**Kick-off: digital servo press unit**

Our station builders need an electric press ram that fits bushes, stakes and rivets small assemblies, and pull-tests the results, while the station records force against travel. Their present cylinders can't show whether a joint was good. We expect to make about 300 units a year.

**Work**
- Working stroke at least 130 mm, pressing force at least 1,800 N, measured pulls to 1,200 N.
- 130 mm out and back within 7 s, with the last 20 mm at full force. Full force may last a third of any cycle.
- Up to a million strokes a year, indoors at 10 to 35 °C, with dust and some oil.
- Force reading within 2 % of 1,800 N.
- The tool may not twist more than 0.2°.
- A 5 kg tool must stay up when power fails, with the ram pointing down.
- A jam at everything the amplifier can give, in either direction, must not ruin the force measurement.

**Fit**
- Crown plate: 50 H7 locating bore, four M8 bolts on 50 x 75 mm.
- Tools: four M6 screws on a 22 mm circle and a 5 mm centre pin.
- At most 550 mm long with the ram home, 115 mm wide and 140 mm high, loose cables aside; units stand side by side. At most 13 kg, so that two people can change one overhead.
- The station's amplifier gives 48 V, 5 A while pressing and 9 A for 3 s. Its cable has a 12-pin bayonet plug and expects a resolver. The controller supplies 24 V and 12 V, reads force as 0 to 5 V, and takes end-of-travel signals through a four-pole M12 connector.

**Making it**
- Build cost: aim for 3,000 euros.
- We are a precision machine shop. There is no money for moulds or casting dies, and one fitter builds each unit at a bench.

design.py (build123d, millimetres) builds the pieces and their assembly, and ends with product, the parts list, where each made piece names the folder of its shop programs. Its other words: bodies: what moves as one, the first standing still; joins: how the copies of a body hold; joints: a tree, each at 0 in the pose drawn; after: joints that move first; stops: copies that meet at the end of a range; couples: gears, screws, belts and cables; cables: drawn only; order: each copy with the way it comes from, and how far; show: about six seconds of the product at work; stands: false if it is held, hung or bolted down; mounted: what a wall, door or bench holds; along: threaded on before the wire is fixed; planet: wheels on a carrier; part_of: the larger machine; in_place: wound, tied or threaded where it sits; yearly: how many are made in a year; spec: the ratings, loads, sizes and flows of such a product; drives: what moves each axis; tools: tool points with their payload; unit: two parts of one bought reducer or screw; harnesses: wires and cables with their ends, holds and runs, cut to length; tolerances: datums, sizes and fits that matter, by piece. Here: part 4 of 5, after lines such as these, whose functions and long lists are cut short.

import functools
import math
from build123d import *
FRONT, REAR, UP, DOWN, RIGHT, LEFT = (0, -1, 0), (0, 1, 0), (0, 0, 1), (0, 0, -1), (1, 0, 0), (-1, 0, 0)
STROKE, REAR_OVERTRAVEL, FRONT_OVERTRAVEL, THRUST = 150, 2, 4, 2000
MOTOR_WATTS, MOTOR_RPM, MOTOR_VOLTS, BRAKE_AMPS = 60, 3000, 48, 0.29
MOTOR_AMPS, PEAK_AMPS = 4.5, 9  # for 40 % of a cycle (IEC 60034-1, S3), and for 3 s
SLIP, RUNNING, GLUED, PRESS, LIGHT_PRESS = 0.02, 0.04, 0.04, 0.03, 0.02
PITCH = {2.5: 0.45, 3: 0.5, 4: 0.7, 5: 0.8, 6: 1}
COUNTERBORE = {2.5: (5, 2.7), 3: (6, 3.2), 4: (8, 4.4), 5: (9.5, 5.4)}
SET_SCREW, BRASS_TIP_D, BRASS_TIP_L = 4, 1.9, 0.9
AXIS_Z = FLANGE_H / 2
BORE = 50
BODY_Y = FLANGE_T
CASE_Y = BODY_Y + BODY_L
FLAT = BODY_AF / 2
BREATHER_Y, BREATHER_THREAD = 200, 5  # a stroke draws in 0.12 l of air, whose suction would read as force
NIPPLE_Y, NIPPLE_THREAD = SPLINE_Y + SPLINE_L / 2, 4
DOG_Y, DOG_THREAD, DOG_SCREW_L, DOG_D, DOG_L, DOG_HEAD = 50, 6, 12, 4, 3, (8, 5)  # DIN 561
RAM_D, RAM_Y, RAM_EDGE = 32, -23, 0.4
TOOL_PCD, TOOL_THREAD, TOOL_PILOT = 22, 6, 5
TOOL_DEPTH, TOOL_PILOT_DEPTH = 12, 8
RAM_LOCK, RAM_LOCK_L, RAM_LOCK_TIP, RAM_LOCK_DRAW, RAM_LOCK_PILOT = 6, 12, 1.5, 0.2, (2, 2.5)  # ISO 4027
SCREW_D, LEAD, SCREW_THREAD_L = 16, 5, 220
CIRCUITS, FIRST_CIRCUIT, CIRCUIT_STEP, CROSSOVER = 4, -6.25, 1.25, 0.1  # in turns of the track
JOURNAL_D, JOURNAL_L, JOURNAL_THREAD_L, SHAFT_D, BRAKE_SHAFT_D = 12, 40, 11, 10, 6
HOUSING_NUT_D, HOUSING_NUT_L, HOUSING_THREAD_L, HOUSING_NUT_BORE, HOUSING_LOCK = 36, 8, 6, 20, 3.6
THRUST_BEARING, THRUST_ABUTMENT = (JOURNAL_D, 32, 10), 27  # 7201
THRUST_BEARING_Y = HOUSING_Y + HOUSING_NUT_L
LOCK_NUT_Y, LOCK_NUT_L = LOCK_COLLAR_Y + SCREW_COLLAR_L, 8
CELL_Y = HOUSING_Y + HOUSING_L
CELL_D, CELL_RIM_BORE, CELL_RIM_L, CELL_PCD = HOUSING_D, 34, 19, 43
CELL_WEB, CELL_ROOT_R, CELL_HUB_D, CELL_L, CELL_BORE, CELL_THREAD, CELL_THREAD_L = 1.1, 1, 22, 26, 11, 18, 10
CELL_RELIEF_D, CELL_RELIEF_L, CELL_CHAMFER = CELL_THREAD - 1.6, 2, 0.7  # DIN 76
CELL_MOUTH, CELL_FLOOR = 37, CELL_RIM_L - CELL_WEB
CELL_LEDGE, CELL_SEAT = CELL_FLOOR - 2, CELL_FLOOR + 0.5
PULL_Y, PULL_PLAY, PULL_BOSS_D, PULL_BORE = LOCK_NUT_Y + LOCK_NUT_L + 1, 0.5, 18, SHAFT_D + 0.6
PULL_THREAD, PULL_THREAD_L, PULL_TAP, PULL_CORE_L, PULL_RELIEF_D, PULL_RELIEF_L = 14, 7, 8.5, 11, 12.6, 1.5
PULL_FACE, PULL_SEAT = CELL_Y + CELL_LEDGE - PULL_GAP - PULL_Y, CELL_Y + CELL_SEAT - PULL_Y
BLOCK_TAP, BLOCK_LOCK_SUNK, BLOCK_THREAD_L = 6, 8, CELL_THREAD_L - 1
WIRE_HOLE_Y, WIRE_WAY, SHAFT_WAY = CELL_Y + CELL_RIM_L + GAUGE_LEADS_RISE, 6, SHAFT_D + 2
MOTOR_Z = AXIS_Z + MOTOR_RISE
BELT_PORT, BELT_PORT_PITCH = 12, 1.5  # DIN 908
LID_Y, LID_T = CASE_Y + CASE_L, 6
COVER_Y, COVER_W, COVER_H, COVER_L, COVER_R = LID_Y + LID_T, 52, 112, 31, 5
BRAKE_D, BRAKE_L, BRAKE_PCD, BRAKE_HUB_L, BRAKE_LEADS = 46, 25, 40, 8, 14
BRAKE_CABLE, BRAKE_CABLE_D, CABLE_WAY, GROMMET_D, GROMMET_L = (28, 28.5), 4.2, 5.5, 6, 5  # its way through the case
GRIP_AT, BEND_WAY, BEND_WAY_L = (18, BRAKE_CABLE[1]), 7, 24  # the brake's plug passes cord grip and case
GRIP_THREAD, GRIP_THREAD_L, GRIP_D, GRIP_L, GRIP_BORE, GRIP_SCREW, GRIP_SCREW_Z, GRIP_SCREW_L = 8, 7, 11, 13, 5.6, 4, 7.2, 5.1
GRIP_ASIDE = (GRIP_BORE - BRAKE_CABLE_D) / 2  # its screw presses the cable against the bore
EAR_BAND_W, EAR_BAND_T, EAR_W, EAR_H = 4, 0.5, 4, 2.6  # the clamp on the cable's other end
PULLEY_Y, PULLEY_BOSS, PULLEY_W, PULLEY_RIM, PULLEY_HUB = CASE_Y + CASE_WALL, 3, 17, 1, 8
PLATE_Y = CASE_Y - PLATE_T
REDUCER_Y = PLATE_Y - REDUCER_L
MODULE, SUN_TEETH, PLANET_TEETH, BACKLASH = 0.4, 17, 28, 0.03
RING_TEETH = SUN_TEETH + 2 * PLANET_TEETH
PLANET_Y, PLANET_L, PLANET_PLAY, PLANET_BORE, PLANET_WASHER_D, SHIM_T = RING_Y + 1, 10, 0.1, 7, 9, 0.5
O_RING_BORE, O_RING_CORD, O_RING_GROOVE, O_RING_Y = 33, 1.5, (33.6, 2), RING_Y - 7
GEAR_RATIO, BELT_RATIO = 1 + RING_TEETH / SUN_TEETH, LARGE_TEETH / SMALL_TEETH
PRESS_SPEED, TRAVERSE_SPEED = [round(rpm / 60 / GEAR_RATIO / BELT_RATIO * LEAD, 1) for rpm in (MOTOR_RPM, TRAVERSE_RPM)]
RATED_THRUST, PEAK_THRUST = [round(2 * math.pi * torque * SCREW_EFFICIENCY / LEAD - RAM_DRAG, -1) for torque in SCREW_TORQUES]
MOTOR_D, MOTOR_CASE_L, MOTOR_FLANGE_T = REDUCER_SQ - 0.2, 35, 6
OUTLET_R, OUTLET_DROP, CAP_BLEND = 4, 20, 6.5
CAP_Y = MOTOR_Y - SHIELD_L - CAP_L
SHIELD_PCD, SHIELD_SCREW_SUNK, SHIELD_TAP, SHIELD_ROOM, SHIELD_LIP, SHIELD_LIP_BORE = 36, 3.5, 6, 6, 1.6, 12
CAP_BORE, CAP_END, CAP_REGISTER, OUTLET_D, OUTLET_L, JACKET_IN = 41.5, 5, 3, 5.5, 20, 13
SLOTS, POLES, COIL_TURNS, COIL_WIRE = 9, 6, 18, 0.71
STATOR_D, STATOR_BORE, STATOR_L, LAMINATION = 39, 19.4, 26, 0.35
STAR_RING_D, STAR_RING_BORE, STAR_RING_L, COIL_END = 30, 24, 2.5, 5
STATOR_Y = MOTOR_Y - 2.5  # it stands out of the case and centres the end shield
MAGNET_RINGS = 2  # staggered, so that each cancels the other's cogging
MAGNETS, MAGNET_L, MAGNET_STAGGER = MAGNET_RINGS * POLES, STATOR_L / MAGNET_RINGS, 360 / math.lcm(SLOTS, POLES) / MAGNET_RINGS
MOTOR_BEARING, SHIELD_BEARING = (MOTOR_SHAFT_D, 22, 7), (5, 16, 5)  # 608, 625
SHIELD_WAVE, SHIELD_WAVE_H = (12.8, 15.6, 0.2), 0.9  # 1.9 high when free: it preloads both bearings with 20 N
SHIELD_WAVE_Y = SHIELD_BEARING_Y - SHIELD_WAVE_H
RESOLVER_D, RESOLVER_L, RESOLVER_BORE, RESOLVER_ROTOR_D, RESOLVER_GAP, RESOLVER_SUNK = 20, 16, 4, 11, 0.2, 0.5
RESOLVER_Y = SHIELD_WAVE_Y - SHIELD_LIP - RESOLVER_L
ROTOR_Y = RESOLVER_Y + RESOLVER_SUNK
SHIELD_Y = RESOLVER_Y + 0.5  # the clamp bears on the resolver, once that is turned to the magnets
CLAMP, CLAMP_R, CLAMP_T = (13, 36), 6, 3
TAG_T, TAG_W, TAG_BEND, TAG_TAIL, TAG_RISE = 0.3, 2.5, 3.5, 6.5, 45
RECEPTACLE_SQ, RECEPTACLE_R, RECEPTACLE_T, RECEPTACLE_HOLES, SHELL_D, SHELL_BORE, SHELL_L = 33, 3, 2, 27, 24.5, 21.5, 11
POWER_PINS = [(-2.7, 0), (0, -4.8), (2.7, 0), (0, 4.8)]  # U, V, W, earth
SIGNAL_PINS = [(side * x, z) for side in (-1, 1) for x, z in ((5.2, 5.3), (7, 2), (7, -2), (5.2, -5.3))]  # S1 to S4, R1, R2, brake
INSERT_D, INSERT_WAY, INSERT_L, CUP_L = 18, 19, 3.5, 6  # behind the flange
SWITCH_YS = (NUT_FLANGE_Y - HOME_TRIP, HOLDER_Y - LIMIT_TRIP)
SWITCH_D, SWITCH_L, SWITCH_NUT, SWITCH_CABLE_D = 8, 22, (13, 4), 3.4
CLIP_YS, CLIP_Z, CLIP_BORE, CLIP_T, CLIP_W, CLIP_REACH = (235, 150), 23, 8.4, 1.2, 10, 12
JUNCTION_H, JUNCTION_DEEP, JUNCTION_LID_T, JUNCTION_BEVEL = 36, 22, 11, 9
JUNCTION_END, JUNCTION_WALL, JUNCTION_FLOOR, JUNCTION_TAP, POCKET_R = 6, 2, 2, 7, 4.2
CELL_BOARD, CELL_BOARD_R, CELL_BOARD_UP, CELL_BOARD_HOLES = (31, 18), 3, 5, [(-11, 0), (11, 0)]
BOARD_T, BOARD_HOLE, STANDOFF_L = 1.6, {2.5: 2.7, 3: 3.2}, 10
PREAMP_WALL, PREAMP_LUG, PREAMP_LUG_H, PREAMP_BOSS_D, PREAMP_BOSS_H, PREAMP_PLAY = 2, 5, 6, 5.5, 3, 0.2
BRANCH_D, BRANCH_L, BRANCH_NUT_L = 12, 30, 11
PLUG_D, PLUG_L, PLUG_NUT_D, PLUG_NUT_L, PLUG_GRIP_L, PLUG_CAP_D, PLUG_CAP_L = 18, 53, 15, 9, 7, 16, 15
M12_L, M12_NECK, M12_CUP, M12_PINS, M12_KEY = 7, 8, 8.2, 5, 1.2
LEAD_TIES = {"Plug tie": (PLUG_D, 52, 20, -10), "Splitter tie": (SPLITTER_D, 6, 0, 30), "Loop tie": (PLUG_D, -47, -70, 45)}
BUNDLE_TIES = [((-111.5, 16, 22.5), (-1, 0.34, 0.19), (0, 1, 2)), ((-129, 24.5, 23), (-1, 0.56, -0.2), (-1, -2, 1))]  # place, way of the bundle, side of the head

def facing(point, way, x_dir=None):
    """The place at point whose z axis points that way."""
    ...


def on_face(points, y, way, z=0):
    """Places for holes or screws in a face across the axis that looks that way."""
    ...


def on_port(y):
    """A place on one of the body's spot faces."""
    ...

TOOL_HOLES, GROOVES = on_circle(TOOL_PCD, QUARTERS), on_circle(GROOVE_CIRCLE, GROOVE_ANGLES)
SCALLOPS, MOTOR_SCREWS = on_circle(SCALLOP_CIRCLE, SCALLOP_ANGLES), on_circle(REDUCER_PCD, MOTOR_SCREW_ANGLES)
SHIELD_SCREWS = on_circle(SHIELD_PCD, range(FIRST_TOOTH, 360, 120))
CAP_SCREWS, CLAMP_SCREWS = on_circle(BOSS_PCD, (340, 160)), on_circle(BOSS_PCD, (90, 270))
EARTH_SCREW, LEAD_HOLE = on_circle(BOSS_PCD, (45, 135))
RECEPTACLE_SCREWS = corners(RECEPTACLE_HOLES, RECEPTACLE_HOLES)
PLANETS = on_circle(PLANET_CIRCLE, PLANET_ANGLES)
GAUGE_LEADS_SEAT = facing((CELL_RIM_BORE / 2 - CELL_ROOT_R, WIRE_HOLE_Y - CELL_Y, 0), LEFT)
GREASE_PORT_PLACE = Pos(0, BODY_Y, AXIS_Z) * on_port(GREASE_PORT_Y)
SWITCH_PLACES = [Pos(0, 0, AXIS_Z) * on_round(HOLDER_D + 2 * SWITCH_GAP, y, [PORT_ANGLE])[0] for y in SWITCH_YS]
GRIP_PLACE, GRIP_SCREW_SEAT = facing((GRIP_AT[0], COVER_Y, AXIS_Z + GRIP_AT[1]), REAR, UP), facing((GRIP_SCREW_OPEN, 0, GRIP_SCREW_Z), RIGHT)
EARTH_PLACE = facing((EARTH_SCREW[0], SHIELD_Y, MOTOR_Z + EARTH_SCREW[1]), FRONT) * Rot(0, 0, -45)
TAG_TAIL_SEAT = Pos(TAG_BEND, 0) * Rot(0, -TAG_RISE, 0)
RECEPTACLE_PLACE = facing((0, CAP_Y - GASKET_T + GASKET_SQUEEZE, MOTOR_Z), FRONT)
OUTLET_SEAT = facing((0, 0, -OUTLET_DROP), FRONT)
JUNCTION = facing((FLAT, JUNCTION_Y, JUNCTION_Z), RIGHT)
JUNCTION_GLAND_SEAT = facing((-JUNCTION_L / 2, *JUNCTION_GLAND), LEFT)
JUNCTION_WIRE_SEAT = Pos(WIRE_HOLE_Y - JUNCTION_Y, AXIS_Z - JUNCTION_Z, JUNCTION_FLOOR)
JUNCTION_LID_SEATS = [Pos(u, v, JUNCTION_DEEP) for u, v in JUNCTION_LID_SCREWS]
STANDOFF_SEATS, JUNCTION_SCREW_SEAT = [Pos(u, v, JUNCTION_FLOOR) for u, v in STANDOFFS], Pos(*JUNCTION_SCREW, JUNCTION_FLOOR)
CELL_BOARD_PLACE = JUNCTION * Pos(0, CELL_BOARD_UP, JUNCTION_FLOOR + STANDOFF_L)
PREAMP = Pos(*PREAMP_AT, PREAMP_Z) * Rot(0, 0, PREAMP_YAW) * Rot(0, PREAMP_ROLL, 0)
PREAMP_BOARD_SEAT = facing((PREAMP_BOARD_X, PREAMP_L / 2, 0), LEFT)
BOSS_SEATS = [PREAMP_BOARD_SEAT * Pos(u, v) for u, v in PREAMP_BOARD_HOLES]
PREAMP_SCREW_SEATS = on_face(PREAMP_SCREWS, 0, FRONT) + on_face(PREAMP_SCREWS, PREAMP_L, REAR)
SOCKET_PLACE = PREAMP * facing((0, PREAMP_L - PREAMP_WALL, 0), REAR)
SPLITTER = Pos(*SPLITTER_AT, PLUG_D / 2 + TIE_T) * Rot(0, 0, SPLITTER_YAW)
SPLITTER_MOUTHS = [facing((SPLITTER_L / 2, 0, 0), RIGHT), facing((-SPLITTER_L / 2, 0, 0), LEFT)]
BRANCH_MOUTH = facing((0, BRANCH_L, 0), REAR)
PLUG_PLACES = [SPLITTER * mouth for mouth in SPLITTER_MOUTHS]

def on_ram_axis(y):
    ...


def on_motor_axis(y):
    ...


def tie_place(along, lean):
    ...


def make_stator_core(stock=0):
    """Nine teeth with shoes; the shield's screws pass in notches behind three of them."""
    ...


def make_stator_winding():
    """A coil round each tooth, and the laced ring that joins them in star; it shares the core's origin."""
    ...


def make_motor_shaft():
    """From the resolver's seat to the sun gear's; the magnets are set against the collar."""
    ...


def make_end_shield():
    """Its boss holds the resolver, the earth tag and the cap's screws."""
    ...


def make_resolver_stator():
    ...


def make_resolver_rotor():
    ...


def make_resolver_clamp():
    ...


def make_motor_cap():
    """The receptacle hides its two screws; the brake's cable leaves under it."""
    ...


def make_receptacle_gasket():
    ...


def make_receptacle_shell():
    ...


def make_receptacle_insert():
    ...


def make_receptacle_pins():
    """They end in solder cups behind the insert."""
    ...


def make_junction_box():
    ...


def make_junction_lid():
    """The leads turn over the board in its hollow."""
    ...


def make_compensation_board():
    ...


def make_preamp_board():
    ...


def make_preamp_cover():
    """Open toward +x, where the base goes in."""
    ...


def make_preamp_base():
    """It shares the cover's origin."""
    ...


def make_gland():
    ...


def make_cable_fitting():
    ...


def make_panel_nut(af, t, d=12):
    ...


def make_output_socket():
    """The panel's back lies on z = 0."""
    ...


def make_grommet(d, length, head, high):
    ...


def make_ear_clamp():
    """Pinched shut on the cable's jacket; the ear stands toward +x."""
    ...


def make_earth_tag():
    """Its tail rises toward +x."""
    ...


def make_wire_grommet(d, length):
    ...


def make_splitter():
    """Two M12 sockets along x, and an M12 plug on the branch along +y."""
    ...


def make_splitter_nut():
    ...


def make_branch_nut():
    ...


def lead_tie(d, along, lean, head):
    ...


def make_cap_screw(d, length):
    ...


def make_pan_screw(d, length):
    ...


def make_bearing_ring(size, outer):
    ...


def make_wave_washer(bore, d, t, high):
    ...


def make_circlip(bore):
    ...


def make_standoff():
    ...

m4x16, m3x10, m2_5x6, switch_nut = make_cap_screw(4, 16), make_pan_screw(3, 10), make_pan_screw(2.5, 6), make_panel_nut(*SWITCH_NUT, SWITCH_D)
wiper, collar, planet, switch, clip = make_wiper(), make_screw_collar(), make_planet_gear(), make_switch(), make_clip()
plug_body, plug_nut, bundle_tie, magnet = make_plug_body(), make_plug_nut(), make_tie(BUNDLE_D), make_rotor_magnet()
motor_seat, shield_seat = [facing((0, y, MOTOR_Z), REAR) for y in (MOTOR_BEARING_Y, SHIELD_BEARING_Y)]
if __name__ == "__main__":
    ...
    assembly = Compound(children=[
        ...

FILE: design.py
        *[p * make_cap_screw(3, 12) for p in on_face(MOTOR_SCREWS, REDUCER_Y - MOTOR_FLANGE_T, FRONT, MOTOR_Z)],  # Motor screw, thread lock
        on_motor_axis(STATOR_Y) * make_stator_core(),  # Stator core-1
        on_motor_axis(STATOR_Y) * make_stator_winding(),  # Stator winding-1
        on_motor_axis(ROTOR_Y) * make_motor_shaft(),  # Motor shaft-1
        *[on_motor_axis(STATOR_Y + STATOR_L - (ring + 1) * MAGNET_L) * Rot(0, 360 * k / POLES + ring * MAGNET_STAGGER, 0) * magnet
          for ring in range(MAGNET_RINGS) for k in range(POLES)],  # Rotor magnet
        motor_seat * make_bearing_ring(MOTOR_BEARING, True),  # Motor bearing outer-1
        motor_seat * make_bearing_ring(MOTOR_BEARING, False),  # Motor bearing inner-1
        facing((0, REDUCER_Y, MOTOR_Z), REAR) * make_circlip(MOTOR_BEARING[1]),  # Motor circlip-1
        shield_seat * make_bearing_ring(SHIELD_BEARING, True),  # Shield bearing outer-1
        shield_seat * make_bearing_ring(SHIELD_BEARING, False),  # Shield bearing inner-1
        facing((0, SHIELD_WAVE_Y, MOTOR_Z), REAR) * make_wave_washer(*SHIELD_WAVE, SHIELD_WAVE_H),  # Shield wave washer-1
        on_motor_axis(SHIELD_Y) * make_end_shield(),  # End shield-1
        *[p * make_cap_screw(2.5, 45) for p in on_face(SHIELD_SCREWS, REDUCER_Y - SHIELD_SCREW_SUNK, REAR, MOTOR_Z)],  # Shield screw
        on_motor_axis(RESOLVER_Y) * make_resolver_stator(),  # Resolver stator-1
        on_motor_axis(ROTOR_Y) * make_resolver_rotor(),  # Resolver rotor-1
        facing((0, RESOLVER_Y, MOTOR_Z), FRONT) * make_resolver_clamp(),  # Resolver clamp-1
        *[p * make_pan_screw(2.5, 10) for p in on_face(CLAMP_SCREWS, RESOLVER_Y - CLAMP_T, FRONT, MOTOR_Z)],  # Clamp screw, thread lock
        EARTH_PLACE * make_earth_tag(),  # Earth tag-1
        EARTH_PLACE * Pos(0, 0, TAG_T) * m2_5x6,  # Earth screw-1
        on_motor_axis(CAP_Y) * make_motor_cap(),  # Motor cap-1
        *[p * make_cap_screw(2.5, 25) for p in on_face(CAP_SCREWS, CAP_Y + COUNTERBORE[2.5][1], FRONT, MOTOR_Z)],  # Motor cap screw
        on_motor_axis(CAP_Y) * OUTLET_SEAT * make_grommet(OUTLET_D, CAP_END, 6.8, 2),  # Outlet grommet-1
        facing((0, CAP_Y + CAP_END, MOTOR_Z - OUTLET_DROP), REAR, UP) * make_ear_clamp(),  # Cable clamp-1
        facing((0, CAP_Y, MOTOR_Z), FRONT) * make_receptacle_gasket(),  # Receptacle gasket-1
        RECEPTACLE_PLACE * make_receptacle_shell(),  # Receptacle shell-1
        RECEPTACLE_PLACE * make_receptacle_insert(),  # Receptacle insert-1
        RECEPTACLE_PLACE * make_receptacle_pins(),  # Receptacle pins-1
        *[RECEPTACLE_PLACE * Pos(u, v, RECEPTACLE_T) * make_cap_screw(3, 8) for u, v in RECEPTACLE_SCREWS],  # Receptacle screw, thread lock

        *[p * switch for p in SWITCH_PLACES],  # Proximity switch
        *[on_ram_axis(BODY_Y) * on_port(y) * switch_nut for y in SWITCH_YS],  # Switch nut
        *[facing((FLAT, y, CLIP_Z), RIGHT) * clip for y in CLIP_YS],  # Cable clip
        *[facing((FLAT + 2 * CLIP_T, y, CLIP_Z + CLIP_REACH), RIGHT) * m3x10 for y in CLIP_YS],  # Clip screw
        JUNCTION * make_junction_box(),  # Junction box-1
        JUNCTION * JUNCTION_SCREW_SEAT * make_cap_screw(3, 8),  # Junction screw-1
        JUNCTION * JUNCTION_WIRE_SEAT * make_wire_grommet(WIRE_WAY, JUNCTION_FLOOR + FLAT - BORE / 2),  # Body grommet-1
        *[JUNCTION * seat * make_standoff() for seat in STANDOFF_SEATS],  # Standoff
        CELL_BOARD_PLACE * make_compensation_board(),  # Compensation board-1
        *[CELL_BOARD_PLACE * Pos(u, v, BOARD_T) * make_pan_screw(3, 6) for u, v in CELL_BOARD_HOLES],  # Standoff screw
        JUNCTION * JUNCTION_GLAND_SEAT * make_gland(),  # Gland-1
        JUNCTION * Pos(0, 0, JUNCTION_DEEP) * make_junction_lid(),  # Junction lid-1
        *[JUNCTION * seat * Pos(0, 0, JUNCTION_LID_T) * make_pan_screw(3, 16) for seat in JUNCTION_LID_SEATS],  # Junction lid screw
        PREAMP * make_preamp_cover(),  # Preamp cover-1

        PREAMP * make_preamp_base(),  # Preamp base-1
        *[PREAMP * seat * m2_5x6 for seat in PREAMP_SCREW_SEATS],  # Preamp screw
        PREAMP * PREAMP_BOARD_SEAT * make_preamp_board(),  # Preamp board-1
        *[PREAMP * seat * Pos(0, 0, BOARD_T) * m2_5x6 for seat in BOSS_SEATS],  # Board screw
        PREAMP * facing((0, 0, 0), FRONT) * make_cable_fitting(),  # Cable fitting-1
        PREAMP * facing((0, PREAMP_WALL, 0), REAR) * make_panel_nut(15, 2.8),  # Fitting nut-1
        SOCKET_PLACE * make_output_socket(),  # Output socket-1
        SOCKET_PLACE * Pos(0, 0, PREAMP_WALL) * make_panel_nut(14, 2),  # Socket nut-1
        SPLITTER * make_splitter(),  # Splitter-1
        *[SPLITTER * mouth * make_splitter_nut() for mouth in SPLITTER_MOUTHS],  # Splitter nut
        SPLITTER * BRANCH_MOUTH * make_branch_nut(),  # Branch nut-1
        *[p * plug_body for p in PLUG_PLACES],  # Sensor plug
        *[p * plug_nut for p in PLUG_PLACES],  # Sensor plug nut
        lead_tie(*LEAD_TIES["Plug tie"]),  # Plug tie-1
        lead_tie(*LEAD_TIES["Splitter tie"]),  # Splitter tie-1
        lead_tie(*LEAD_TIES["Loop tie"]),  # Loop tie-1
        *[facing(at, way, Vector(way).cross(Vector(head)).cross(Vector(way))) * bundle_tie for at, way, head in BUNDLE_TIES],  # Bundle tie
    ])


def copies(name, count):
    return [f"{name}-{k + 1}" for k in range(count)]


def point(place, *local):
    return [round(v, 2) for v in (place * Pos(*local)).position]


def heading(place, way):
    return [round(v, 4) for v in (place * Pos(*way)).position - place.position]


def thread(male, d, pitch, start, end):
    return {"male": male, "d": d, "pitch": pitch, "from": start, "to": end}


def axial_thread(male, d, pitch, start, end, at=(0, 0)):
    return thread(male, d, pitch, [at[0], start, at[1]], [at[0], end, at[1]])


def upright_thread(male, d, pitch, start, end):
    return thread(male, d, pitch, [0, 0, start], [0, 0, end])


def made(folder, material, finish, **more):
    return {"folder": folder, "material": material, "finish": finish, **more}


def bought(name, material, finish, grams, **more):
    return {"bought": name, "material": material, "finish": finish, "grams": grams, **more}


def black(name):
    return {"bought": name, "finish": "blackened steel"}


def ball_bearing(name, kind, *grams):
    order = f"deep groove ball bearing {kind} both sides, greased for life"
    return {f"{name} {ring}": bought(order, "bearing steel 100Cr6", "ground steel", mass) for ring, mass in zip(("outer", "inner"), grams)}


def tipped_screw(length, grams):
    threads = [upright_thread(True, SET_SCREW, PITCH[SET_SCREW], BRASS_TIP_L, length - PRESS)]
    return bought(f"set screw with brass tip M4 x {length}, socket 2", "steel", "blackened steel", grams, threads=threads)


def put(names, way=None, travel=0):
    names = [names] if isinstance(names, str) else names
    return {"put": names, "from": list(way), "travel": travel} if way else {"put": names}


def ram_move(start, end, speed):
    return {"move": {"ram": end}, "seconds": math.ceil(10 * abs(end - start) / speed) / 10, "steady": True}


def dressed(start, length, points, end, **more):
    """A run that the fitter bends along a smooth curve through the points."""
    curve = Edge.make_spline([Vector(p) for p in points])
    steps = round(curve.length / 14)
    return {"via": [start, length, *[[round(v, 2) for v in curve @ (k / steps)] for k in range(steps + 1)], end], "dressed": True, **more}


def cups(pins):
    """The solder cups of these pins of the receptacle."""
    middle = [sum(values) / len(pins) for values in zip(*pins)]
    return {"on": "Receptacle pins-1", "by": "solder", "at": point(RECEPTACLE_PLACE, *middle, -CUP_L), "out": REAR,
            "pins": {str(k): point(RECEPTACLE_PLACE, *pin, -CUP_L) for k, pin in enumerate(pins, 1)}}


def in_cap(*points):
    """Places behind the receptacle, each by radius, angle and depth."""
    return [point(RECEPTACLE_PLACE * Rot(0, 0, angle), r, 0, -depth) for r, angle, depth in points]


def tie_hold(name):
    d, along, lean, _ = LEAD_TIES[name]
    return {"by": f"{name}-1", "at": point(tie_place(along, lean), 0, (d + SWITCH_CABLE_D) / 2, 0), "along": heading(SPLITTER, LEFT)}


TAN, ANODISED, AL = "#d0c89a paint", "#232325 anodised", "aluminium 6061-T6"
BALL_SCREW = "ball screw and nut 16 x 5, thread 220 long, 13.5 kN, ends machined and hardened to order"
BALL_NUT_PARTS = ["Ball nut-1", *copies("Ball circuit", CIRCUITS), *copies("Ball deflector", CIRCUITS), *copies("Nut wiper", 2)]
SPLINE_NUT = "ball spline nut 32, six rows, 45 x 80, with wipers, light preload, supplied on its matched shaft"
RESOLVER = "frameless brushless resolver, size 08, 20 x 16, bore 4, one speed, 7 V, 10 kHz, six leads"
RECEPTACLE = "bayonet box receptacle, 12 pins (4 of 13 A, 8 of 5 A), flange 33"
BRAKE = "spring-applied holding brake 0.5 N m, 24 V, 7 W, keyed bore 6, with varistor"
ANGULAR = "angular contact bearing 7201, 12 x 32 x 10, 40 deg, for pairing, sealed both sides (2RS), greased for life"
T_SPLITTER = "T-splitter M12 A, 4 pins, wired pin for pin, 60 V, 4 A"
SENSOR = "inductive sensor M8, short barrel of 22, flush, 1.5 mm, PNP 24 V, three-wire lead"
CORD_GRIP = "threaded cord grip M8 x 1, thread 7 mm, cord 4 to 5.4 mm"
M12_PLUG = "circular cable plug M12 A, 4 pins, straight, field wired, 250 V, 4 A"
# Each wire of the bridge: its net at the gauge, in the cable and in the preamplifier
BRIDGE = [("G_EXC+", "EXC+", "+5V", "red"), ("SIG+", "SIG+", "SIG+", "green"), ("SIG-", "SIG-", "SIG-", "white"), ("G_EXC-", "EXC-", "RETURN", "black")]
PHASES, BRAKE_CORES = [("U", "red"), ("V", "white"), ("W", "black")], [("BRK+", "red"), ("BRK-", "black")]
SINE_COSINE, REFERENCE = [("S1", "red"), ("S2", "yellow"), ("S3", "black"), ("S4", "blue")], [("R1", "white"), ("R2", "green")]
OUTPUT = [("+12V", "red"), ("GND", "black"), ("FORCE", "yellow"), ("CAL", "blue")]
SWITCH_PINS = {"home": "4", "limit": "2"}  # each switch has its own pin of the splitter's branch
CLIP_X = FLAT + CLIP_T + CLIP_BORE / 2
BRAKE_X, BRAKE_Z = BRAKE_CABLE[0], AXIS_Z + BRAKE_CABLE[1]
OUTLET_Z, CLAMP_IN, JACKET_OUT = MOTOR_Z - OUTLET_DROP, CAP_END + EAR_BAND_W / 2, GRIP_L + 6
BRAKE_LOOP = [(0, 204, OUTLET_Z), (2.5, 195, 82), (11, 187, 84), (26, 189, 89.5), (38, 215, 88.5), (49, 250, 83), (60, 287, 79), (54, 315, 75),
              (33, 350, BRAKE_Z), (BRAKE_X, 374, BRAKE_Z)]
BRAKE_PLUG = [0, COVER_Y + BRAKE_LEADS, AXIS_Z + 43]  # under the cover; motor and brake part here
SERVICE_LOOP = [[18, 467, 80], [15, 461, 100], [6, 457, 105]]  # slack for the fingers that part the plug
BUNDLE_WAY = [(-6, 51, 5.5), (-33, 31, 6), (-50.5, 21, 8), (-79.5, 15, 14), BUNDLE_TIES[0][0], (-120, 19.5, 23.5)]
PREAMP_WAY = [(-145, 38, 21), (-159, 55, 21), (-171, 76, 21)]
SPARE_LOOP = [(-60, 11.5, 1), (-82, 9, -6), (-103, 17, -7), (-122, 27, -7), (-133, 14, -5), (-120, 1, -1), (-94, 0, 0)]
GLAND_PLACE, PORT_WAY = JUNCTION * JUNCTION_GLAND_SEAT, heading(GREASE_PORT_PLACE, UP)
LEDGE_R, PULL_SEAT_R = (CELL_RIM_BORE + CELL_MOUTH) / 4, (PULL_THREAD + PULL_BOSS_D) / 4
PRESS_TRAVEL = 20

product = {
    "name": "Digital servo press unit, 2 kN, 150 mm stroke",
    "yearly": 300,
    "pieces": {
        "Body": made("body", "structural steel S355", TAN),
        "Flange": made("flange", "steel C45", "blackened steel"),
        "Guide sleeve": made("guide_sleeve", "steel C45", "ground steel"),
        "Front stop": made("front_stop", "rubber PU", "#c8902c rubber"),
        "Rear stop": made("rear_stop", "rubber PU", "#c8902c rubber"),
        "Ram": made("ram", "hardened shaft steel", "#deddd6 steel", threads=[
            axial_thread(False, TOOL_THREAD, PITCH[TOOL_THREAD], 0, TOOL_DEPTH, at) for at in TOOL_HOLES]),
        "Nut holder": made("nut_holder", "steel C45", "blackened steel"),
        "Tip bush": made("tip_bush", "acetal (POM)", "white plastic"),
        "Bearing housing": made("bearing_housing", "steel C45", "blackened steel", threads=[axial_thread(False, HOUSING_NUT_D, 1, 0, HOUSING_THREAD_L)]),
        "Housing nut": made("housing_nut", "steel C45", "blackened steel", threads=[axial_thread(True, HOUSING_NUT_D, 1, 0, HOUSING_THREAD_L)]),
        "Screw collar": made("screw_collar", "steel C45", "bright steel"),
        "Load cell": made("load_cell", "stainless steel 17-4PH", "stainless steel", threads=[
            axial_thread(True, CELL_THREAD, 1, CELL_L + CELL_RELIEF_L, CELL_L + CELL_THREAD_L), axial_thread(False, PULL_THREAD, 1, CELL_SEAT, CELL_SEAT + PULL_TAP)]),
        "Pull stop, thread lock": made("pull_stop", "steel C45", "blackened steel", threads=[  # tightened to 12 N m
            axial_thread(True, PULL_THREAD, 1, PULL_SEAT + PULL_RELIEF_L, PULL_SEAT + PULL_THREAD_L)]),
        "Gauge potting": made("gauge_potting", "cast polyurethane", "#8a8c8e rubber"),
        "Thrust block": made("thrust_block", "steel C45", "blackened steel", threads=[axial_thread(False, CELL_THREAD, 1, 0, BLOCK_THREAD_L)]),
        "Drive case": made("drive_case", AL, ANODISED),
        "Case lid": made("case_lid", "steel C45", "blackened steel"),
        "Brake cover": made("brake_cover", AL, ANODISED),
        "Motor plate": made("motor_plate", "steel C45", "blackened steel"),
        "Reducer housing": made("reducer_housing", AL, ANODISED),
        "Ring gear": made("ring_gear", "alloy steel 42CrMo4", "grey steel"),
        "Sun gear": made("sun_gear", "alloy steel 42CrMo4", "grey steel"),
        "Planet gear": made("planet_gear", "nitriding steel 31CrMoV9", "grey steel"),
        "Carrier": made("carrier", "alloy steel 42CrMo4", "bright steel"),
        "Seal holder": made("seal_holder", AL, "aluminium"),
        "Bearing spacer": made("bearing_spacer", "steel C45", "bright steel"),
        "End washer": made("end_washer", "steel C45", "blackened steel"),
        "Motor case": made("motor_case", AL, ANODISED),
        "Stator core": made("stator_core", "electrical steel M270-35A", "grey steel"),
        "Stator winding": made("stator_winding", "copper winding", "copper"),
        "Motor shaft": made("motor_shaft", "steel C45", "ground steel"),
        "End shield": made("end_shield", AL, ANODISED),
        "Resolver clamp": made("resolver_clamp", "stainless steel 304", "stainless steel"),
        "Motor cap": made("motor_cap", AL, ANODISED),
        "Receptacle gasket": made("receptacle_gasket", "rubber NBR", "black rubber"),
        "Junction box": made("junction_box", AL, TAN),
        "Junction lid": made("junction_lid", AL, TAN),
        "Preamp cover": made("preamp_cover", AL, TAN),
        "Preamp base": made("preamp_base", AL, TAN),
        "Compensation board": made("compensation_board", "FR4", "green plastic"),
        "Preamp board": made("preamp_board", "FR4", "green plastic"),

        "Ball spline nut": bought(SPLINE_NUT, "bearing steel", "#7d7050 steel", 390),
        "Spline balls": bought(SPLINE_NUT, "bearing steel 100Cr6", "ground steel", 7.7),
        "Wiper": bought(SPLINE_NUT, "rubber NBR", "#3f5030 rubber", 1.5),
        "Ball screw": bought(BALL_SCREW, "bearing steel", "bright steel", 395, threads=[
            axial_thread(True, JOURNAL_D, 1, JOURNAL_L - JOURNAL_THREAD_L, JOURNAL_L)]),
        "Ball nut": bought(BALL_SCREW, "bearing steel", "grey steel", 185),
        "Ball circuit": bought(BALL_SCREW, "bearing steel 100Cr6", "ground steel", 2.1),
        "Ball deflector": bought(BALL_SCREW, "acetal (POM)", "#c0281e plastic", 0.6),
        "Nut wiper": bought(BALL_SCREW, "acetal (POM)", "white plastic", 0.7),
        "Thrust bearing outer": bought(ANGULAR, "bearing steel 100Cr6", "ground steel", 18),
        "Thrust bearing inner": bought(ANGULAR, "bearing steel 100Cr6", "ground steel", 10),
        "Thrust bearing balls": bought(ANGULAR, "bearing steel 100Cr6", "ground steel", 9),
        "Thrust bearing seals": bought(ANGULAR, "rubber NBR", "black rubber", 0.4),
        "Lock nut": bought("precision lock nut M12 x 1, 22 x 8, radial screws", "alloy steel 42CrMo4", "blackened steel", 16, threads=[
            upright_thread(False, JOURNAL_D, 1, 0, LOCK_NUT_L)]),
        "Needle bearing": bought("drawn cup needle bearing HK1010, 10 x 14 x 10", "bearing steel 100Cr6", "bright steel", 4),
        "Shaft seal": bought("single-lip sealing ring G10x14x3 for drawn cup needle bearings, nitrile", "rubber NBR", "black rubber", 0.5),
        "Gear seal": bought("single-lip sealing ring G12x16x3, without spring, nitrile", "rubber NBR", "black rubber", 0.6),
        "O-ring": {"bought": f"ORING {O_RING_BORE}x{O_RING_CORD}"},
        "Bearing circlip": bought("bore circlip DIN 472 26 x 1.2, groove 27.2 x 1.3", "spring steel", "blackened steel", 1.6, flexible=True),
        "Pulley circlip": bought("shaft circlip DIN 471 10 x 1, groove 9.6 x 1.1", "spring steel", "blackened steel", 0.4, flexible=True),
        "Wave washer": bought("wave spring washer for bearing 6000, 25.6 x 21.4 x 0.3, 40 N", "spring steel", "bright steel", 0.37, flexible=True),
        "Nose shim": bought("shim ring 19 x 26 x 0.5, steel, DIN 988", "steel", "bright steel", 0.95),
        "Planet washer": bought("hardened thrust washer 4 x 9 x 0.5", "spring steel", "bright steel", 0.2),
        **ball_bearing("Carrier bearing", "6000-2RS, 10 x 26 x 8, sealed", 14, 5),
        "Screw pulley": bought("timing pulley HTD 5M, 29 teeth, 15 mm belt, bore 10, keyway", "aluminium", "aluminium", 68, threads=[
            thread(False, 4, PITCH[4], [0, PULLEY_W + PULLEY_HUB / 2, SHAFT_D / 2], [0, PULLEY_W + PULLEY_HUB / 2, 11])]),
        "Motor pulley": bought("timing pulley HTD 5M, 14 teeth, 15 mm belt, bore 10, keyway, one flange", "steel", "blackened steel", 33),
        "Belt": bought("timing belt round-tooth 5M, 5 mm pitch, 15 wide, endless, 225 long, 45 teeth", "rubber", "black rubber", 12, flexible=True),
        "Brake body": bought(BRAKE, "mild steel S235", "zinc steel", 177),
        "Brake rotor": bought(BRAKE, "steel hub, aluminium disc with linings", "dark grey paint", 13),
        "Rotor magnet": bought("arc magnet N42SH, 18.6 x 12 x 13, 56 deg, parallel field, north and south outward in turn", "NdFeB", "nickel", 2.4),
        **ball_bearing("Motor bearing", "608-2RS, 8 x 22 x 7, sealed", 9, 3),
        **ball_bearing("Shield bearing", "625-2Z, 5 x 16 x 5, shielded", 3.7, 1.3),
        "Motor circlip": bought("bore circlip DIN 472 22 x 1, groove 23 x 1.1", "spring steel", "blackened steel", 1, flexible=True),
        "Shield wave washer": bought("wave spring washer for bearing 625, 15.6 x 12.8 x 0.2, 20 N", "spring steel", "bright steel", 0.1, flexible=True),
        "Resolver stator": bought(RESOLVER, "steel and copper", "bright steel", 20),
        "Resolver rotor": bought(RESOLVER, "steel and copper", "grey steel", 8),
        "Earth tag": bought("solder tag M2.5, tail bent up 45 deg", "brass", "tin", 0.08),
        "Receptacle shell": bought(RECEPTACLE, "aluminium", "#666238 paint", 12),
        "Receptacle insert": bought(RECEPTACLE, "phenolic", "black plastic", 3),
        "Receptacle pins": bought(RECEPTACLE, "brass", "gold", 1.2),
        "Strain gauge": bought("foil strain gauge, diaphragm full bridge, 350 ohm, 5 V", "polyimide", "#c77b28 plastic", 0.2),
        "Proximity switch": bought(SENSOR, "brass, nickel plated", "nickel", 5, threads=[upright_thread(True, SWITCH_D, 1, 0, SWITCH_L)]),
        "Switch nut": bought("sensor lock nut M8x1, 13 across flats, 4 high", "brass", "nickel", 3.2, threads=[upright_thread(False, SWITCH_D, 1, 0, SWITCH_NUT[1])]),
        "Output socket": bought("GX aviation connector, 12 mm panel socket, 6 pins, 125 V, 3 A", "zinc", "nickel", 6.4, threads=[
            upright_thread(True, 12, 1, 0, 9.5)]),
        "Socket nut": bought("panel nut M12x1, 14 across flats, 2 high", "brass", "nickel", 1, threads=[upright_thread(False, 12, 1, 0, 2)]),
        "Cable fitting": bought("knurled metal cable gland M12x1.5, for 6 mm cable", "brass", "nickel", 14, threads=[upright_thread(True, 12, 1.5, -6, 0)]),
        "Fitting nut": bought("gland lock nut M12x1.5, nickel-plated brass", "brass", "nickel", 2, threads=[upright_thread(False, 12, 1.5, 0, 2.8)]),
        "Gland": {"bought": "GLAND M12", "finish": "#c9c4ae plastic"},
        "Grommet": bought("slit push-in strain relief grommet, 6 mm hole, 4.2 mm cable", "rubber NBR", "black rubber", 0.3),
        "Outlet grommet": bought("push-in strain relief grommet, 5.5 mm hole, 4.2 mm cable", "rubber NBR", "black rubber", 0.1),
        "Cord grip": bought(CORD_GRIP, "PA6", "white plastic", 1.22, threads=[
            upright_thread(True, GRIP_THREAD, 1, -GRIP_THREAD_L, 0),
            thread(False, GRIP_SCREW, PITCH[GRIP_SCREW], [GRIP_D / 2, 0, GRIP_SCREW_Z], [GRIP_BORE / 2, 0, GRIP_SCREW_Z])]),
        "Cord grip screw": bought(CORD_GRIP, "PA6", "white plastic", 0.07, threads=[
            thread(True, GRIP_SCREW, PITCH[GRIP_SCREW], *[point(GRIP_SCREW_SEAT, 0, 0, z) for z in (GRIP_SCREW_L, 0)])]),
        "Cable clamp": bought("one-ear crimp clamp, 4.7 closing to 3.9, band 4 x 0.5", "stainless steel 304", "stainless steel", 0.4),
        "Body grommet": bought("push-in sleeve grommet, 6 mm hole, 9.5 long", "rubber NBR", "black rubber", 0.18),
        "Cable clip": bought("nylon P-clip 8.4 mm, 10 wide, M3, black", "PA6", "black plastic", 0.8),
        "Splitter": bought(T_SPLITTER, "TPU", "black plastic", 11),
        "Splitter nut": bought(T_SPLITTER, "brass", "chrome", 7, threads=[upright_thread(False, 12, 1, -M12_L - 1, 0)]),
        "Branch nut": bought(T_SPLITTER, "brass", "nickel", 5, hosted=True, threads=[  # the station's cable screws onto it
            upright_thread(True, 12, 1, 3 - BRANCH_NUT_L, 0)]),
        "Sensor plug": bought(M12_PLUG, "PA6", "black plastic", 13),
        "Sensor plug nut": bought(M12_PLUG, "brass", "nickel", 9, threads=[upright_thread(True, 12, 1, 1 - M12_L, 0)]),
        **{name: bought("black nylon cable tie, 2.5 wide, tail cut off", "PA6", "black plastic", 0.2, flexible=True) for name in (*LEAD_TIES, "Bundle tie")},
        "Standoff": bought("male-female hexagon standoff M3 x 10 + 8, 5.5 across flats, brass", "brass", "brass", 2.3, threads=[
            upright_thread(True, 3, PITCH[3], -8, 0), upright_thread(False, 3, PITCH[3], STANDOFF_L - 6, STANDOFF_L)]),
        "Grease nipple": bought("miniature grease nipple M4, straight", "brass", "nickel", 1.2, threads=[
            upright_thread(True, NIPPLE_THREAD, PITCH[NIPPLE_THREAD], -5, 0)]),
        "Breather": bought("breather vent M5, sintered bronze, 8 across flats", "brass", "brass", 1.8, threads=[
            upright_thread(True, BREATHER_THREAD, PITCH[BREATHER_THREAD], -4, 0)]),
        "Grease port plug": bought("screw plug DIN908 M10x1, steel, hexagon socket 5", "mild steel S235", "zinc steel", 7.3, threads=[
            upright_thread(True, 10, 1, -8, 0)]),
        "Sealing ring": bought("sealing ring DIN7603 A 10 x 13.5 x 1, copper", "copper", "copper", 0.5),
        "Inspection plug": bought("screw plug DIN908 M12x1.5, steel, hexagon socket 6", "mild steel S235", "blackened steel", 13.4, threads=[
            upright_thread(True, BELT_PORT, BELT_PORT_PITCH, -12, 0)]),
        "Dog screw, thread lock": bought("hexagon head screw with dog point DIN 561 M6 x 12", "steel", "blackened steel", 4.2, threads=[
            upright_thread(True, DOG_THREAD, PITCH[DOG_THREAD], DOG_L - DOG_SCREW_L, 0)]),
        "Dog washer": bought("thick washer DIN 7349 M6, 6.4 x 17 x 3", "steel", "blackened steel", 4.6),
        "Cone screw, thread lock": bought("cone point set screw ISO 4027 M6 x 12", "steel", "blackened steel", 1.8, threads=[
            upright_thread(True, RAM_LOCK, PITCH[RAM_LOCK], 0, RAM_LOCK_L - (RAM_LOCK - RAM_LOCK_TIP) / 2)]),
        "Spline key": bought("parallel key DIN6885 A 4 x 4 x 20, steel C45", "steel C45", "bright steel", 2.4),
        "Pulley key": bought("parallel key DIN6885 A 3 x 3 x 10, steel C45", "steel C45", "bright steel", 0.66),
        "Brake key": bought("parallel key DIN6885 A 2 x 2 x 8, steel C45", "steel C45", "bright steel", 0.24),
        "Planet needle bearing": bought("needle roller and cage assembly K4x7x10", "bearing steel 100Cr6", "bright steel", 1),
        "Planet pin": bought("needle roller NRB 4 x 19.8, grade G2 (0 to -0.002), 60 HRC, DIN 5402", "bearing steel 100Cr6", "ground steel", 2),
        "Lid dowel": {"bought": "ISO2338 3x10"},
        "Tip clip": {"bought": "DIN6799 8"},
        "Plate washer": black("ISO7089 M4"),
        **{name: black("ISO4762 M4x16") for name in ("Flange screw", "Plate screw")},
        **{name: black("ISO4762 M4x10") for name in ("Block screw", "Reducer screw, thread lock")},
        **{name: black("ISO4762 M3x10") for name in ("Lid screw", "End screw, thread lock")},
        **{name: black("ISO4026 M4x5") for name in ("Pulley set screw, thread lock", "Sun set screw, thread lock")},
        **{name: tipped_screw(5, 0.3) for name in ("Housing set screw", "Cell set screw")},
        "Probe port screw": black("ISO10642 M6x10"),
        "Clip screw": {"bought": "ISO7045 M3x10"},
        "Junction lid screw": {"bought": "ISO7045 M3x16"},
        "Standoff screw": {"bought": "ISO7045 M3x6"},
        **{name: {"bought": "ISO7045 M2.5x6"} for name in ("Preamp screw", "Board screw", "Earth screw")},
        "Clamp screw, thread lock": {"bought": "ISO7045 M2.5x10"},  # tightened to 0.3 N m
        "Motor screw, thread lock": black("ISO4762 M3x12"),
        "Shield screw": black("ISO4762 M2.5x45"),
        "Motor cap screw": black("ISO4762 M2.5x25"),  # tightened to 0.4 N m
        "Nut screw, thread lock": black("ISO4762 M5x20"),
        "Case screw": black("ISO4762 M5x16"),
        "Cell screw": black("ISO4762 M3x25"),
        "Brake screw": black("ISO4762 M3x30"),
        "Cover screw": black("ISO4762 M4x35"),
        **{name: black("ISO4762 M3x8") for name in ("Receptacle screw, thread lock", "Junction screw")},
        "Ring set screw, thread lock": black("ISO4026 M4x4"),
    },
    "bodies": {
        "frame": ["Body-1"],
        # Balls and cages roll and circulate, but are listed with the nut or shaft that they serve
        "ram": ["Ram-1", "Nut holder-1", *copies("Cone screw, thread lock", 3), *BALL_NUT_PARTS, *copies("Nut screw, thread lock", 6), "Rear stop-1"],
        "screw": ["Ball screw-1", "Tip bush-1", "Tip clip-1", *copies("Screw collar", 2), *copies("Thrust bearing inner", 2), *copies("Thrust bearing balls", 2),
                  "Lock nut-1", "Screw pulley-1", "Pulley key-1", "Pulley set screw, thread lock-1", "Brake rotor-1", "Brake key-1"],
        "carrier": ["Carrier-1", *copies("Planet pin", 3), *copies("Planet washer", 6),
                    *copies("Carrier bearing inner", 2), "Bearing spacer-1", "Motor pulley-1", "Pulley key-2", "End washer-1", "End screw, thread lock-1"],
        **{f"planet {k}": [f"Planet gear-{k}", f"Planet needle bearing-{k}"] for k in (1, 2, 3)},
        "rotor": ["Motor shaft-1", *copies("Rotor magnet", MAGNETS), "Motor bearing inner-1", "Shield bearing inner-1", "Resolver rotor-1",
                  "Sun gear-1", "Sun set screw, thread lock-1"],
    },
    "joins": [
        ["Front stop-1", "Guide sleeve-1", "glue"],
        ["Ball spline nut-1", "Guide sleeve-1", "glue"],  # retaining compound takes up the play of seat and key
        ["Rear stop-1", "Ball nut-1", "glue"],
        ["Strain gauge-1", "Load cell-1", "glue"],
        *[["Gauge potting-1", wetted, "glue"] for wetted in ("Load cell-1", "Strain gauge-1")],
        ["Needle bearing-1", "Thrust block-1", "press"],
        ["Shaft seal-1", "Thrust block-1", "press"],
        ["Ring gear-1", "Reducer housing-1", "press"],
        ["Gear seal-1", "Seal holder-1", "press"],
        ["Stator winding-1", "Stator core-1", "glue"],  # wound on the insulated teeth and bonded by its varnish
        ["Stator core-1", "Motor case-1", "glue"],
        *[[magnet, "Motor shaft-1", "glue"] for magnet in copies("Rotor magnet", MAGNETS)],
        ["Resolver rotor-1", "Motor shaft-1", "glue"],
        ["Receptacle pins-1", "Receptacle insert-1", "press"],
        ["Receptacle insert-1", "Receptacle shell-1", "press"],
        # The rubber grommets are oversize, and drawn as squeezed
        ["Outlet grommet-1", "Motor cap-1", "press"],
        ["Grommet-1", "Drive case-1", "press"],
        ["Body grommet-1", "Junction box-1", "press"],
        *[[pin, "Carrier-1", "press"] for pin in copies("Planet pin", 3)],
        *[[pin, "Drive case-1", "press"] for pin in copies("Lid dowel", 2)],
        ["Plug tie-1", "Sensor plug-1", "tie"],
        ["Loop tie-1", "Sensor plug-2", "tie"],
        ["Splitter tie-1", "Splitter-1", "tie"],
    ],
    "joints": [
        {"name": "ram", "type": "slide", "on": "frame", "moves": "ram", "at": [0, NIPPLE_Y, AXIS_Z], "axis": FRONT,
         "range": [-REAR_OVERTRAVEL, STROKE + FRONT_OVERTRAVEL]},
        {"name": "screw", "type": "hinge", "on": "frame", "moves": "screw", "at": [0, THRUST_BEARING_Y + THRUST_BEARING[2], AXIS_Z], "axis": REAR},
        {"name": "carrier", "type": "hinge", "on": "frame", "moves": "carrier", "at": [0, PLATE_Y, MOTOR_Z], "axis": REAR},
        *[{"name": f"planet {k}", "type": "hinge", "on": "carrier", "moves": f"planet {k}", "at": [x, PLANET_Y + PLANET_L / 2, MOTOR_Z + z], "axis": REAR}
          for k, (x, z) in enumerate(PLANETS, 1)],
        {"name": "motor", "type": "hinge", "on": "frame", "moves": "rotor", "at": [0, STATOR_Y + STATOR_L / 2, MOTOR_Z], "axis": REAR},
    ],
    "stops": [
        {"joint": "ram", "at": -REAR_OVERTRAVEL, "between": ["Rear stop-1", "Housing nut-1"]},
        {"joint": "ram", "at": STROKE + FRONT_OVERTRAVEL, "between": ["Nut holder-1", "Front stop-1"]},
    ],
    "couples": [
        {"follows": "screw", "drive": "ram", "ratio": 360 / LEAD, "between": ["Ball screw-1", "Ball nut-1"], "unit": True},
        {"follows": "carrier", "drive": "screw", "ratio": BELT_RATIO, "between": ["Motor pulley-1", "Screw pulley-1"], "belt": "Belt-1"},
        *[{"follows": f"planet {k}", "drive": "carrier", "ratio": -RING_TEETH / PLANET_TEETH, "between": [f"Planet gear-{k}", "Ring gear-1"], "planet": True}
          for k in (1, 2, 3)],
        {"follows": "motor", "drive": "carrier", "ratio": GEAR_RATIO, "between": ["Sun gear-1", "Planet gear-1"], "planet": True},
    ],
    # The brake holds ram and tool, up to 630 N; only the motor holds a pressing force. The speed is that of approach and return
    "drives": [{"joint": "ram", "by": ["Stator core-1", "Motor shaft-1"], "rated": RATED_THRUST, "peak": PEAK_THRUST, "speed": TRAVERSE_SPEED, "brake": True}],
    "tools": [{"on": "Ram-1", "at": [0, RAM_Y, AXIS_Z], "payload_kg": 5}],
    # Supplies, all from the controller and amplifier, which stand apart and must bring the fuses, the motor's overload trip, the stop button and the guard's interlock:
    #   motor: three phases, 48 V, 4.5 A for 40 % of a cycle (9 A for 3 s), from the receptacle by the Phase and Earth harnesses; the trip is set to 2.9 A rms over a minute
    #   resolver: 7 V, 10 kHz, 40 mA, from the receptacle by the Resolver harness; the slack that lets these leads be soldered lies coiled in the cap
    #   brake: 24 V, 0.29 A, from two pins of the receptacle by the Brake and Brake leads harnesses
    #   preamplifier: 12 V, 20 mA, at the output socket; it feeds the bridge 4.5 V, 13 mA by the Signal and Gauge harnesses and earths the screen
    #   home and forward limit switches: 24 V, 10 mA each, from the splitter's branch by the Signal harness
    "harnesses": [
        {"name": "Phase", "after": "Earth screw-1",
         "ends": {"winding": {"on": "Stator winding-1", "by": "lead", "at": [LEAD_HOLE[0], STATOR_Y - COIL_END, MOTOR_Z + LEAD_HOLE[1]], "out": FRONT},
                  "receptacle": cups(POWER_PINS[:3])},
         "runs": [["winding", 90, *in_cap((13.5, 135, 20), (14, 110, 13), (13, 70, 10), (8, 30, 11), (4, -20, 13)), "receptacle"]],
         "wires": [[net, f"winding.{k}", f"receptacle.{k}", f"AWG22 PTFE {colour}", MOTOR_AMPS] for k, (net, colour) in enumerate(PHASES, 1)]},
        {"name": "Earth", "after": "Earth screw-1",
         "ends": {"tag": {"on": "Earth tag-1", "by": "solder", "at": point(EARTH_PLACE * TAG_TAIL_SEAT, TAG_TAIL, 0, TAG_T / 2),
                          "out": heading(EARTH_PLACE * TAG_TAIL_SEAT, RIGHT)},
                  "receptacle": cups(POWER_PINS[3:])},
         "runs": [["tag", 55, *in_cap((18, 15, 9), (18, 45, 8), (17.5, 75, 11), (11, 80, 14)), "receptacle"]],
         "wires": [["PE", "tag.1", "receptacle.1", "AWG22 PTFE green-yellow"]]},
        {"name": "Resolver", "after": "Earth screw-1",
         "ends": {"resolver": {"on": "Resolver stator-1", "by": "lead", "at": [1.5 - RESOLVER_D / 2, RESOLVER_Y, MOTOR_Z], "out": FRONT},
                  "signals": cups(SIGNAL_PINS[:4]), "reference": cups(SIGNAL_PINS[4:6])},
         "runs": [["resolver", 54, *in_cap((11, 215, 14), (16, 240, 13), (18, 215, 13), (17, 190, 13), (10, 180, 12)), "signals"],
                  ["resolver", 64, *in_cap((8, 225, 14), (8.5, 280, 14), (16, 320, 15), (18, 0, 14), (15, 25, 13)), "reference"]],
         "wires": [*[[net, f"resolver.{k}", f"signals.{k}", f"AWG30 PTFE {colour}", 0.005] for k, (net, colour) in enumerate(SINE_COSINE, 1)],
                   *[[net, f"resolver.{k + 4}", f"reference.{k}", f"AWG30 PTFE {colour}", 0.04] for k, (net, colour) in enumerate(REFERENCE, 1)]]},
        # A pull on the brake's loop ends at the clamp behind the cap's wall, and at the cord grip in the lid
        {"name": "Brake", "after": "Motor cap screw-2",
         "ends": {"receptacle": cups(SIGNAL_PINS[6:]),
                  "motor jacket": {"by": "strip", "at": [0, CAP_Y + JACKET_IN, OUTLET_Z], "along": REAR},
                  "brake jacket": {"by": "strip", "at": point(GRIP_PLACE, 0, 0, JACKET_OUT), "along": REAR},
                  "plug": {"by": "PicoBlade 2", "at": BRAKE_PLUG, "out": UP, "row": REAR, "mates": "Brake leads.socket", "after": "Brake screw-3"}},
         "holds": {"clamp": {"by": "Cable clamp-1", "at": [0, CAP_Y + CLAMP_IN, OUTLET_Z], "along": FRONT},
                   "outlet": {"by": "Outlet grommet-1", "at": [0, CAP_Y, OUTLET_Z], "along": FRONT},
                   "grommet": {"by": "Grommet-1", "at": [BRAKE_X, CASE_Y, BRAKE_Z], "along": REAR, "after": "Grommet-1"},
                   "grip": {"by": "Cord grip-1", "at": point(GRIP_PLACE, -GRIP_ASIDE, 0, GRIP_SCREW_Z), "along": REAR, "after": "Cord grip-1"}},
         "runs": [["receptacle", 64, *in_cap((12, 315, 12), (17.5, 335, 8.5), (18, 10, 11), (17.5, 0, 17.5), (17.5, 325, 18), (18, 292, 18)), "motor jacket"],
                  ["motor jacket", JACKET_IN - CLAMP_IN, "clamp", CLAMP_IN, "outlet"],
                  dressed("outlet", 260, BRAKE_LOOP, "grommet"),
                  ["grommet", 62, [BRAKE_X, LID_Y - BEND_WAY_L, BRAKE_Z], point(GRIP_PLACE, 0, 0, -GRIP_THREAD_L), "grip", JACKET_OUT - GRIP_SCREW_Z, "brake jacket"],
                  ["brake jacket", 68, *SERVICE_LOOP, "plug"]],
         "cables": [{"kind": "2x0.14 cable", "d": BRAKE_CABLE_D, "from": "motor jacket", "to": "brake jacket",
                     "cores": [[net, str(k), str(k), colour, BRAKE_AMPS] for k, (net, colour) in enumerate(BRAKE_CORES, 1)]}],
         "wires": [[net, f"{start}.{k}", f"{end}.{k}", f"0.14 mm2 {colour}", BRAKE_AMPS]
                   for start, end in (("receptacle", "motor jacket"), ("brake jacket", "plug")) for k, (net, colour) in enumerate(BRAKE_CORES, 1)]},
        {"name": "Brake leads", "after": "Brake screw-3",
         "ends": {"coil": {"on": "Brake body-1", "by": "lead", "at": [0, COVER_Y + BRAKE_LEADS, AXIS_Z + BRAKE_D / 2], "out": UP, "row": REAR, "pitch": 2},
                  "socket": {"by": "PicoBlade 2", "at": BRAKE_PLUG, "out": DOWN, "row": REAR, "mates": "Brake.plug"}},
         "runs": [["coil", 19, "socket"]],
         "wires": [[net, f"coil.{k}", f"socket.{k}", f"0.14 mm2 {colour}", BRAKE_AMPS] for k, (net, colour) in enumerate(BRAKE_CORES, 1)]},
        # Wherever the cell's thread stops, the leads are led round its collar to the body's slot, and cut to length at the board
        {"name": "Gauge", "after": "Strain gauge-1",
         "ends": {"gauge": {"on": "Strain gauge-1", "by": "lead", "at": point(on_ram_axis(CELL_Y) * GAUGE_LEADS_SEAT, 0, 0, 0), "out": RIGHT},
                  "board": {"board": "Compensation board-1", "ref": "J1", "after": "Standoff screw-2"}},
         "runs": [["gauge", 75, [24, WIRE_HOLE_Y, AXIS_Z], [38, WIRE_HOLE_Y, AXIS_Z],
                   point(JUNCTION, 5, -8, 13), point(JUNCTION, 7, -2, 24), point(JUNCTION, 1, 9, 25), "board"]],
         "wires": [[net, f"gauge.{k}", f"board.{k}", f"AWG30 PTFE {colour}", 0.015] for k, (net, _, _, colour) in enumerate(BRIDGE, 1)]},
        {"name": "Signal", "after": "Sensor plug-2",
         "ends": {"cell": {"board": "Compensation board-1", "ref": "J2"},
                  "cell jacket": {"by": "strip", "at": point(GLAND_PLACE, 0, 0, -11), "along": FRONT},
                  "preamp jacket": {"by": "strip", "at": point(PREAMP, 0, 9, 0), "along": heading(PREAMP, REAR)},
                  "preamp": {"board": "Preamp board-1", "ref": "J1", "fitted_in_place": True},
                  **{name: {"on": f"Proximity switch-{k}", "by": "lead", "at": point(place, 0, 0, SWITCH_L), "out": heading(place, UP)}
                     for k, (name, place) in enumerate(zip(("home", "limit"), SWITCH_PLACES), 1)},
                  **{name: {"on": "Splitter-1", "drawn": f"Sensor plug-{k}", "by": "M12 4", "at": point(place, 0, 0, PLUG_L), "out": heading(place, UP),
                            "fitted_in_place": True, "keyed": "by the lengths of their tied leads"}
                     for k, (name, place) in enumerate(zip(("home plug", "limit plug"), PLUG_PLACES), 1)}},

         "holds": {"gland": {"by": "Gland-1", "at": point(GLAND_PLACE, 0, 0, 7), "along": FRONT},
                   **{f"clip {k}": {"by": f"Cable clip-{k}", "at": [CLIP_X, y, CLIP_Z], "along": FRONT} for k, y in enumerate(CLIP_YS, 1)},
                   "join": {"at": [2, 58, 6], "along": [-0.75, -0.66, 0]},
                   "fork": {"by": "Bundle tie-2", "at": BUNDLE_TIES[1][0], "along": BUNDLE_TIES[1][1]},
                   "fitting": {"by": "Cable fitting-1", "at": point(PREAMP, 0, -5.5, 0), "along": heading(PREAMP, REAR)},
                   **{name.lower(): tie_hold(name) for name in LEAD_TIES}},
         "runs": [["cell", 36, point(JUNCTION, -1, -7, 24), point(JUNCTION, -3, -12, 16), "cell jacket"],
                  ["cell jacket", 18, "gland", 105, [40, 285, 33], "clip 1", CLIP_YS[0] - CLIP_YS[1], "clip 2", 107, [32, 100, 13], "join"],
                  ["home", 70, [41, 280, 4], [39, 260, 13], "clip 1"],
                  ["limit", 122, [44, 84, 3], [48, 98, 2], [34, 104, 2], [20, 80, 3], "join"],
                  dressed("join", 147, BUNDLE_WAY, "fork", cover="spiral"),
                  dressed("fork", 87.5, PREAMP_WAY, "fitting"),
                  ["fitting", 14.5, "preamp jacket"],
                  ["preamp jacket", 50, point(PREAMP, 0, 20, 3), point(PREAMP, -6, 25, 5), point(PREAMP, -10, 18, 3), "preamp"],
                  ["fork", 33.5, "home plug"],
                  ["fork", 58, [-156, 24, 17], "plug tie", 47, "splitter tie", 55, point(SPLITTER, -34, 8, 8), "loop tie"],
                  dressed("loop tie", 154, [point(SPLITTER, *p) for p in SPARE_LOOP], "limit plug")],
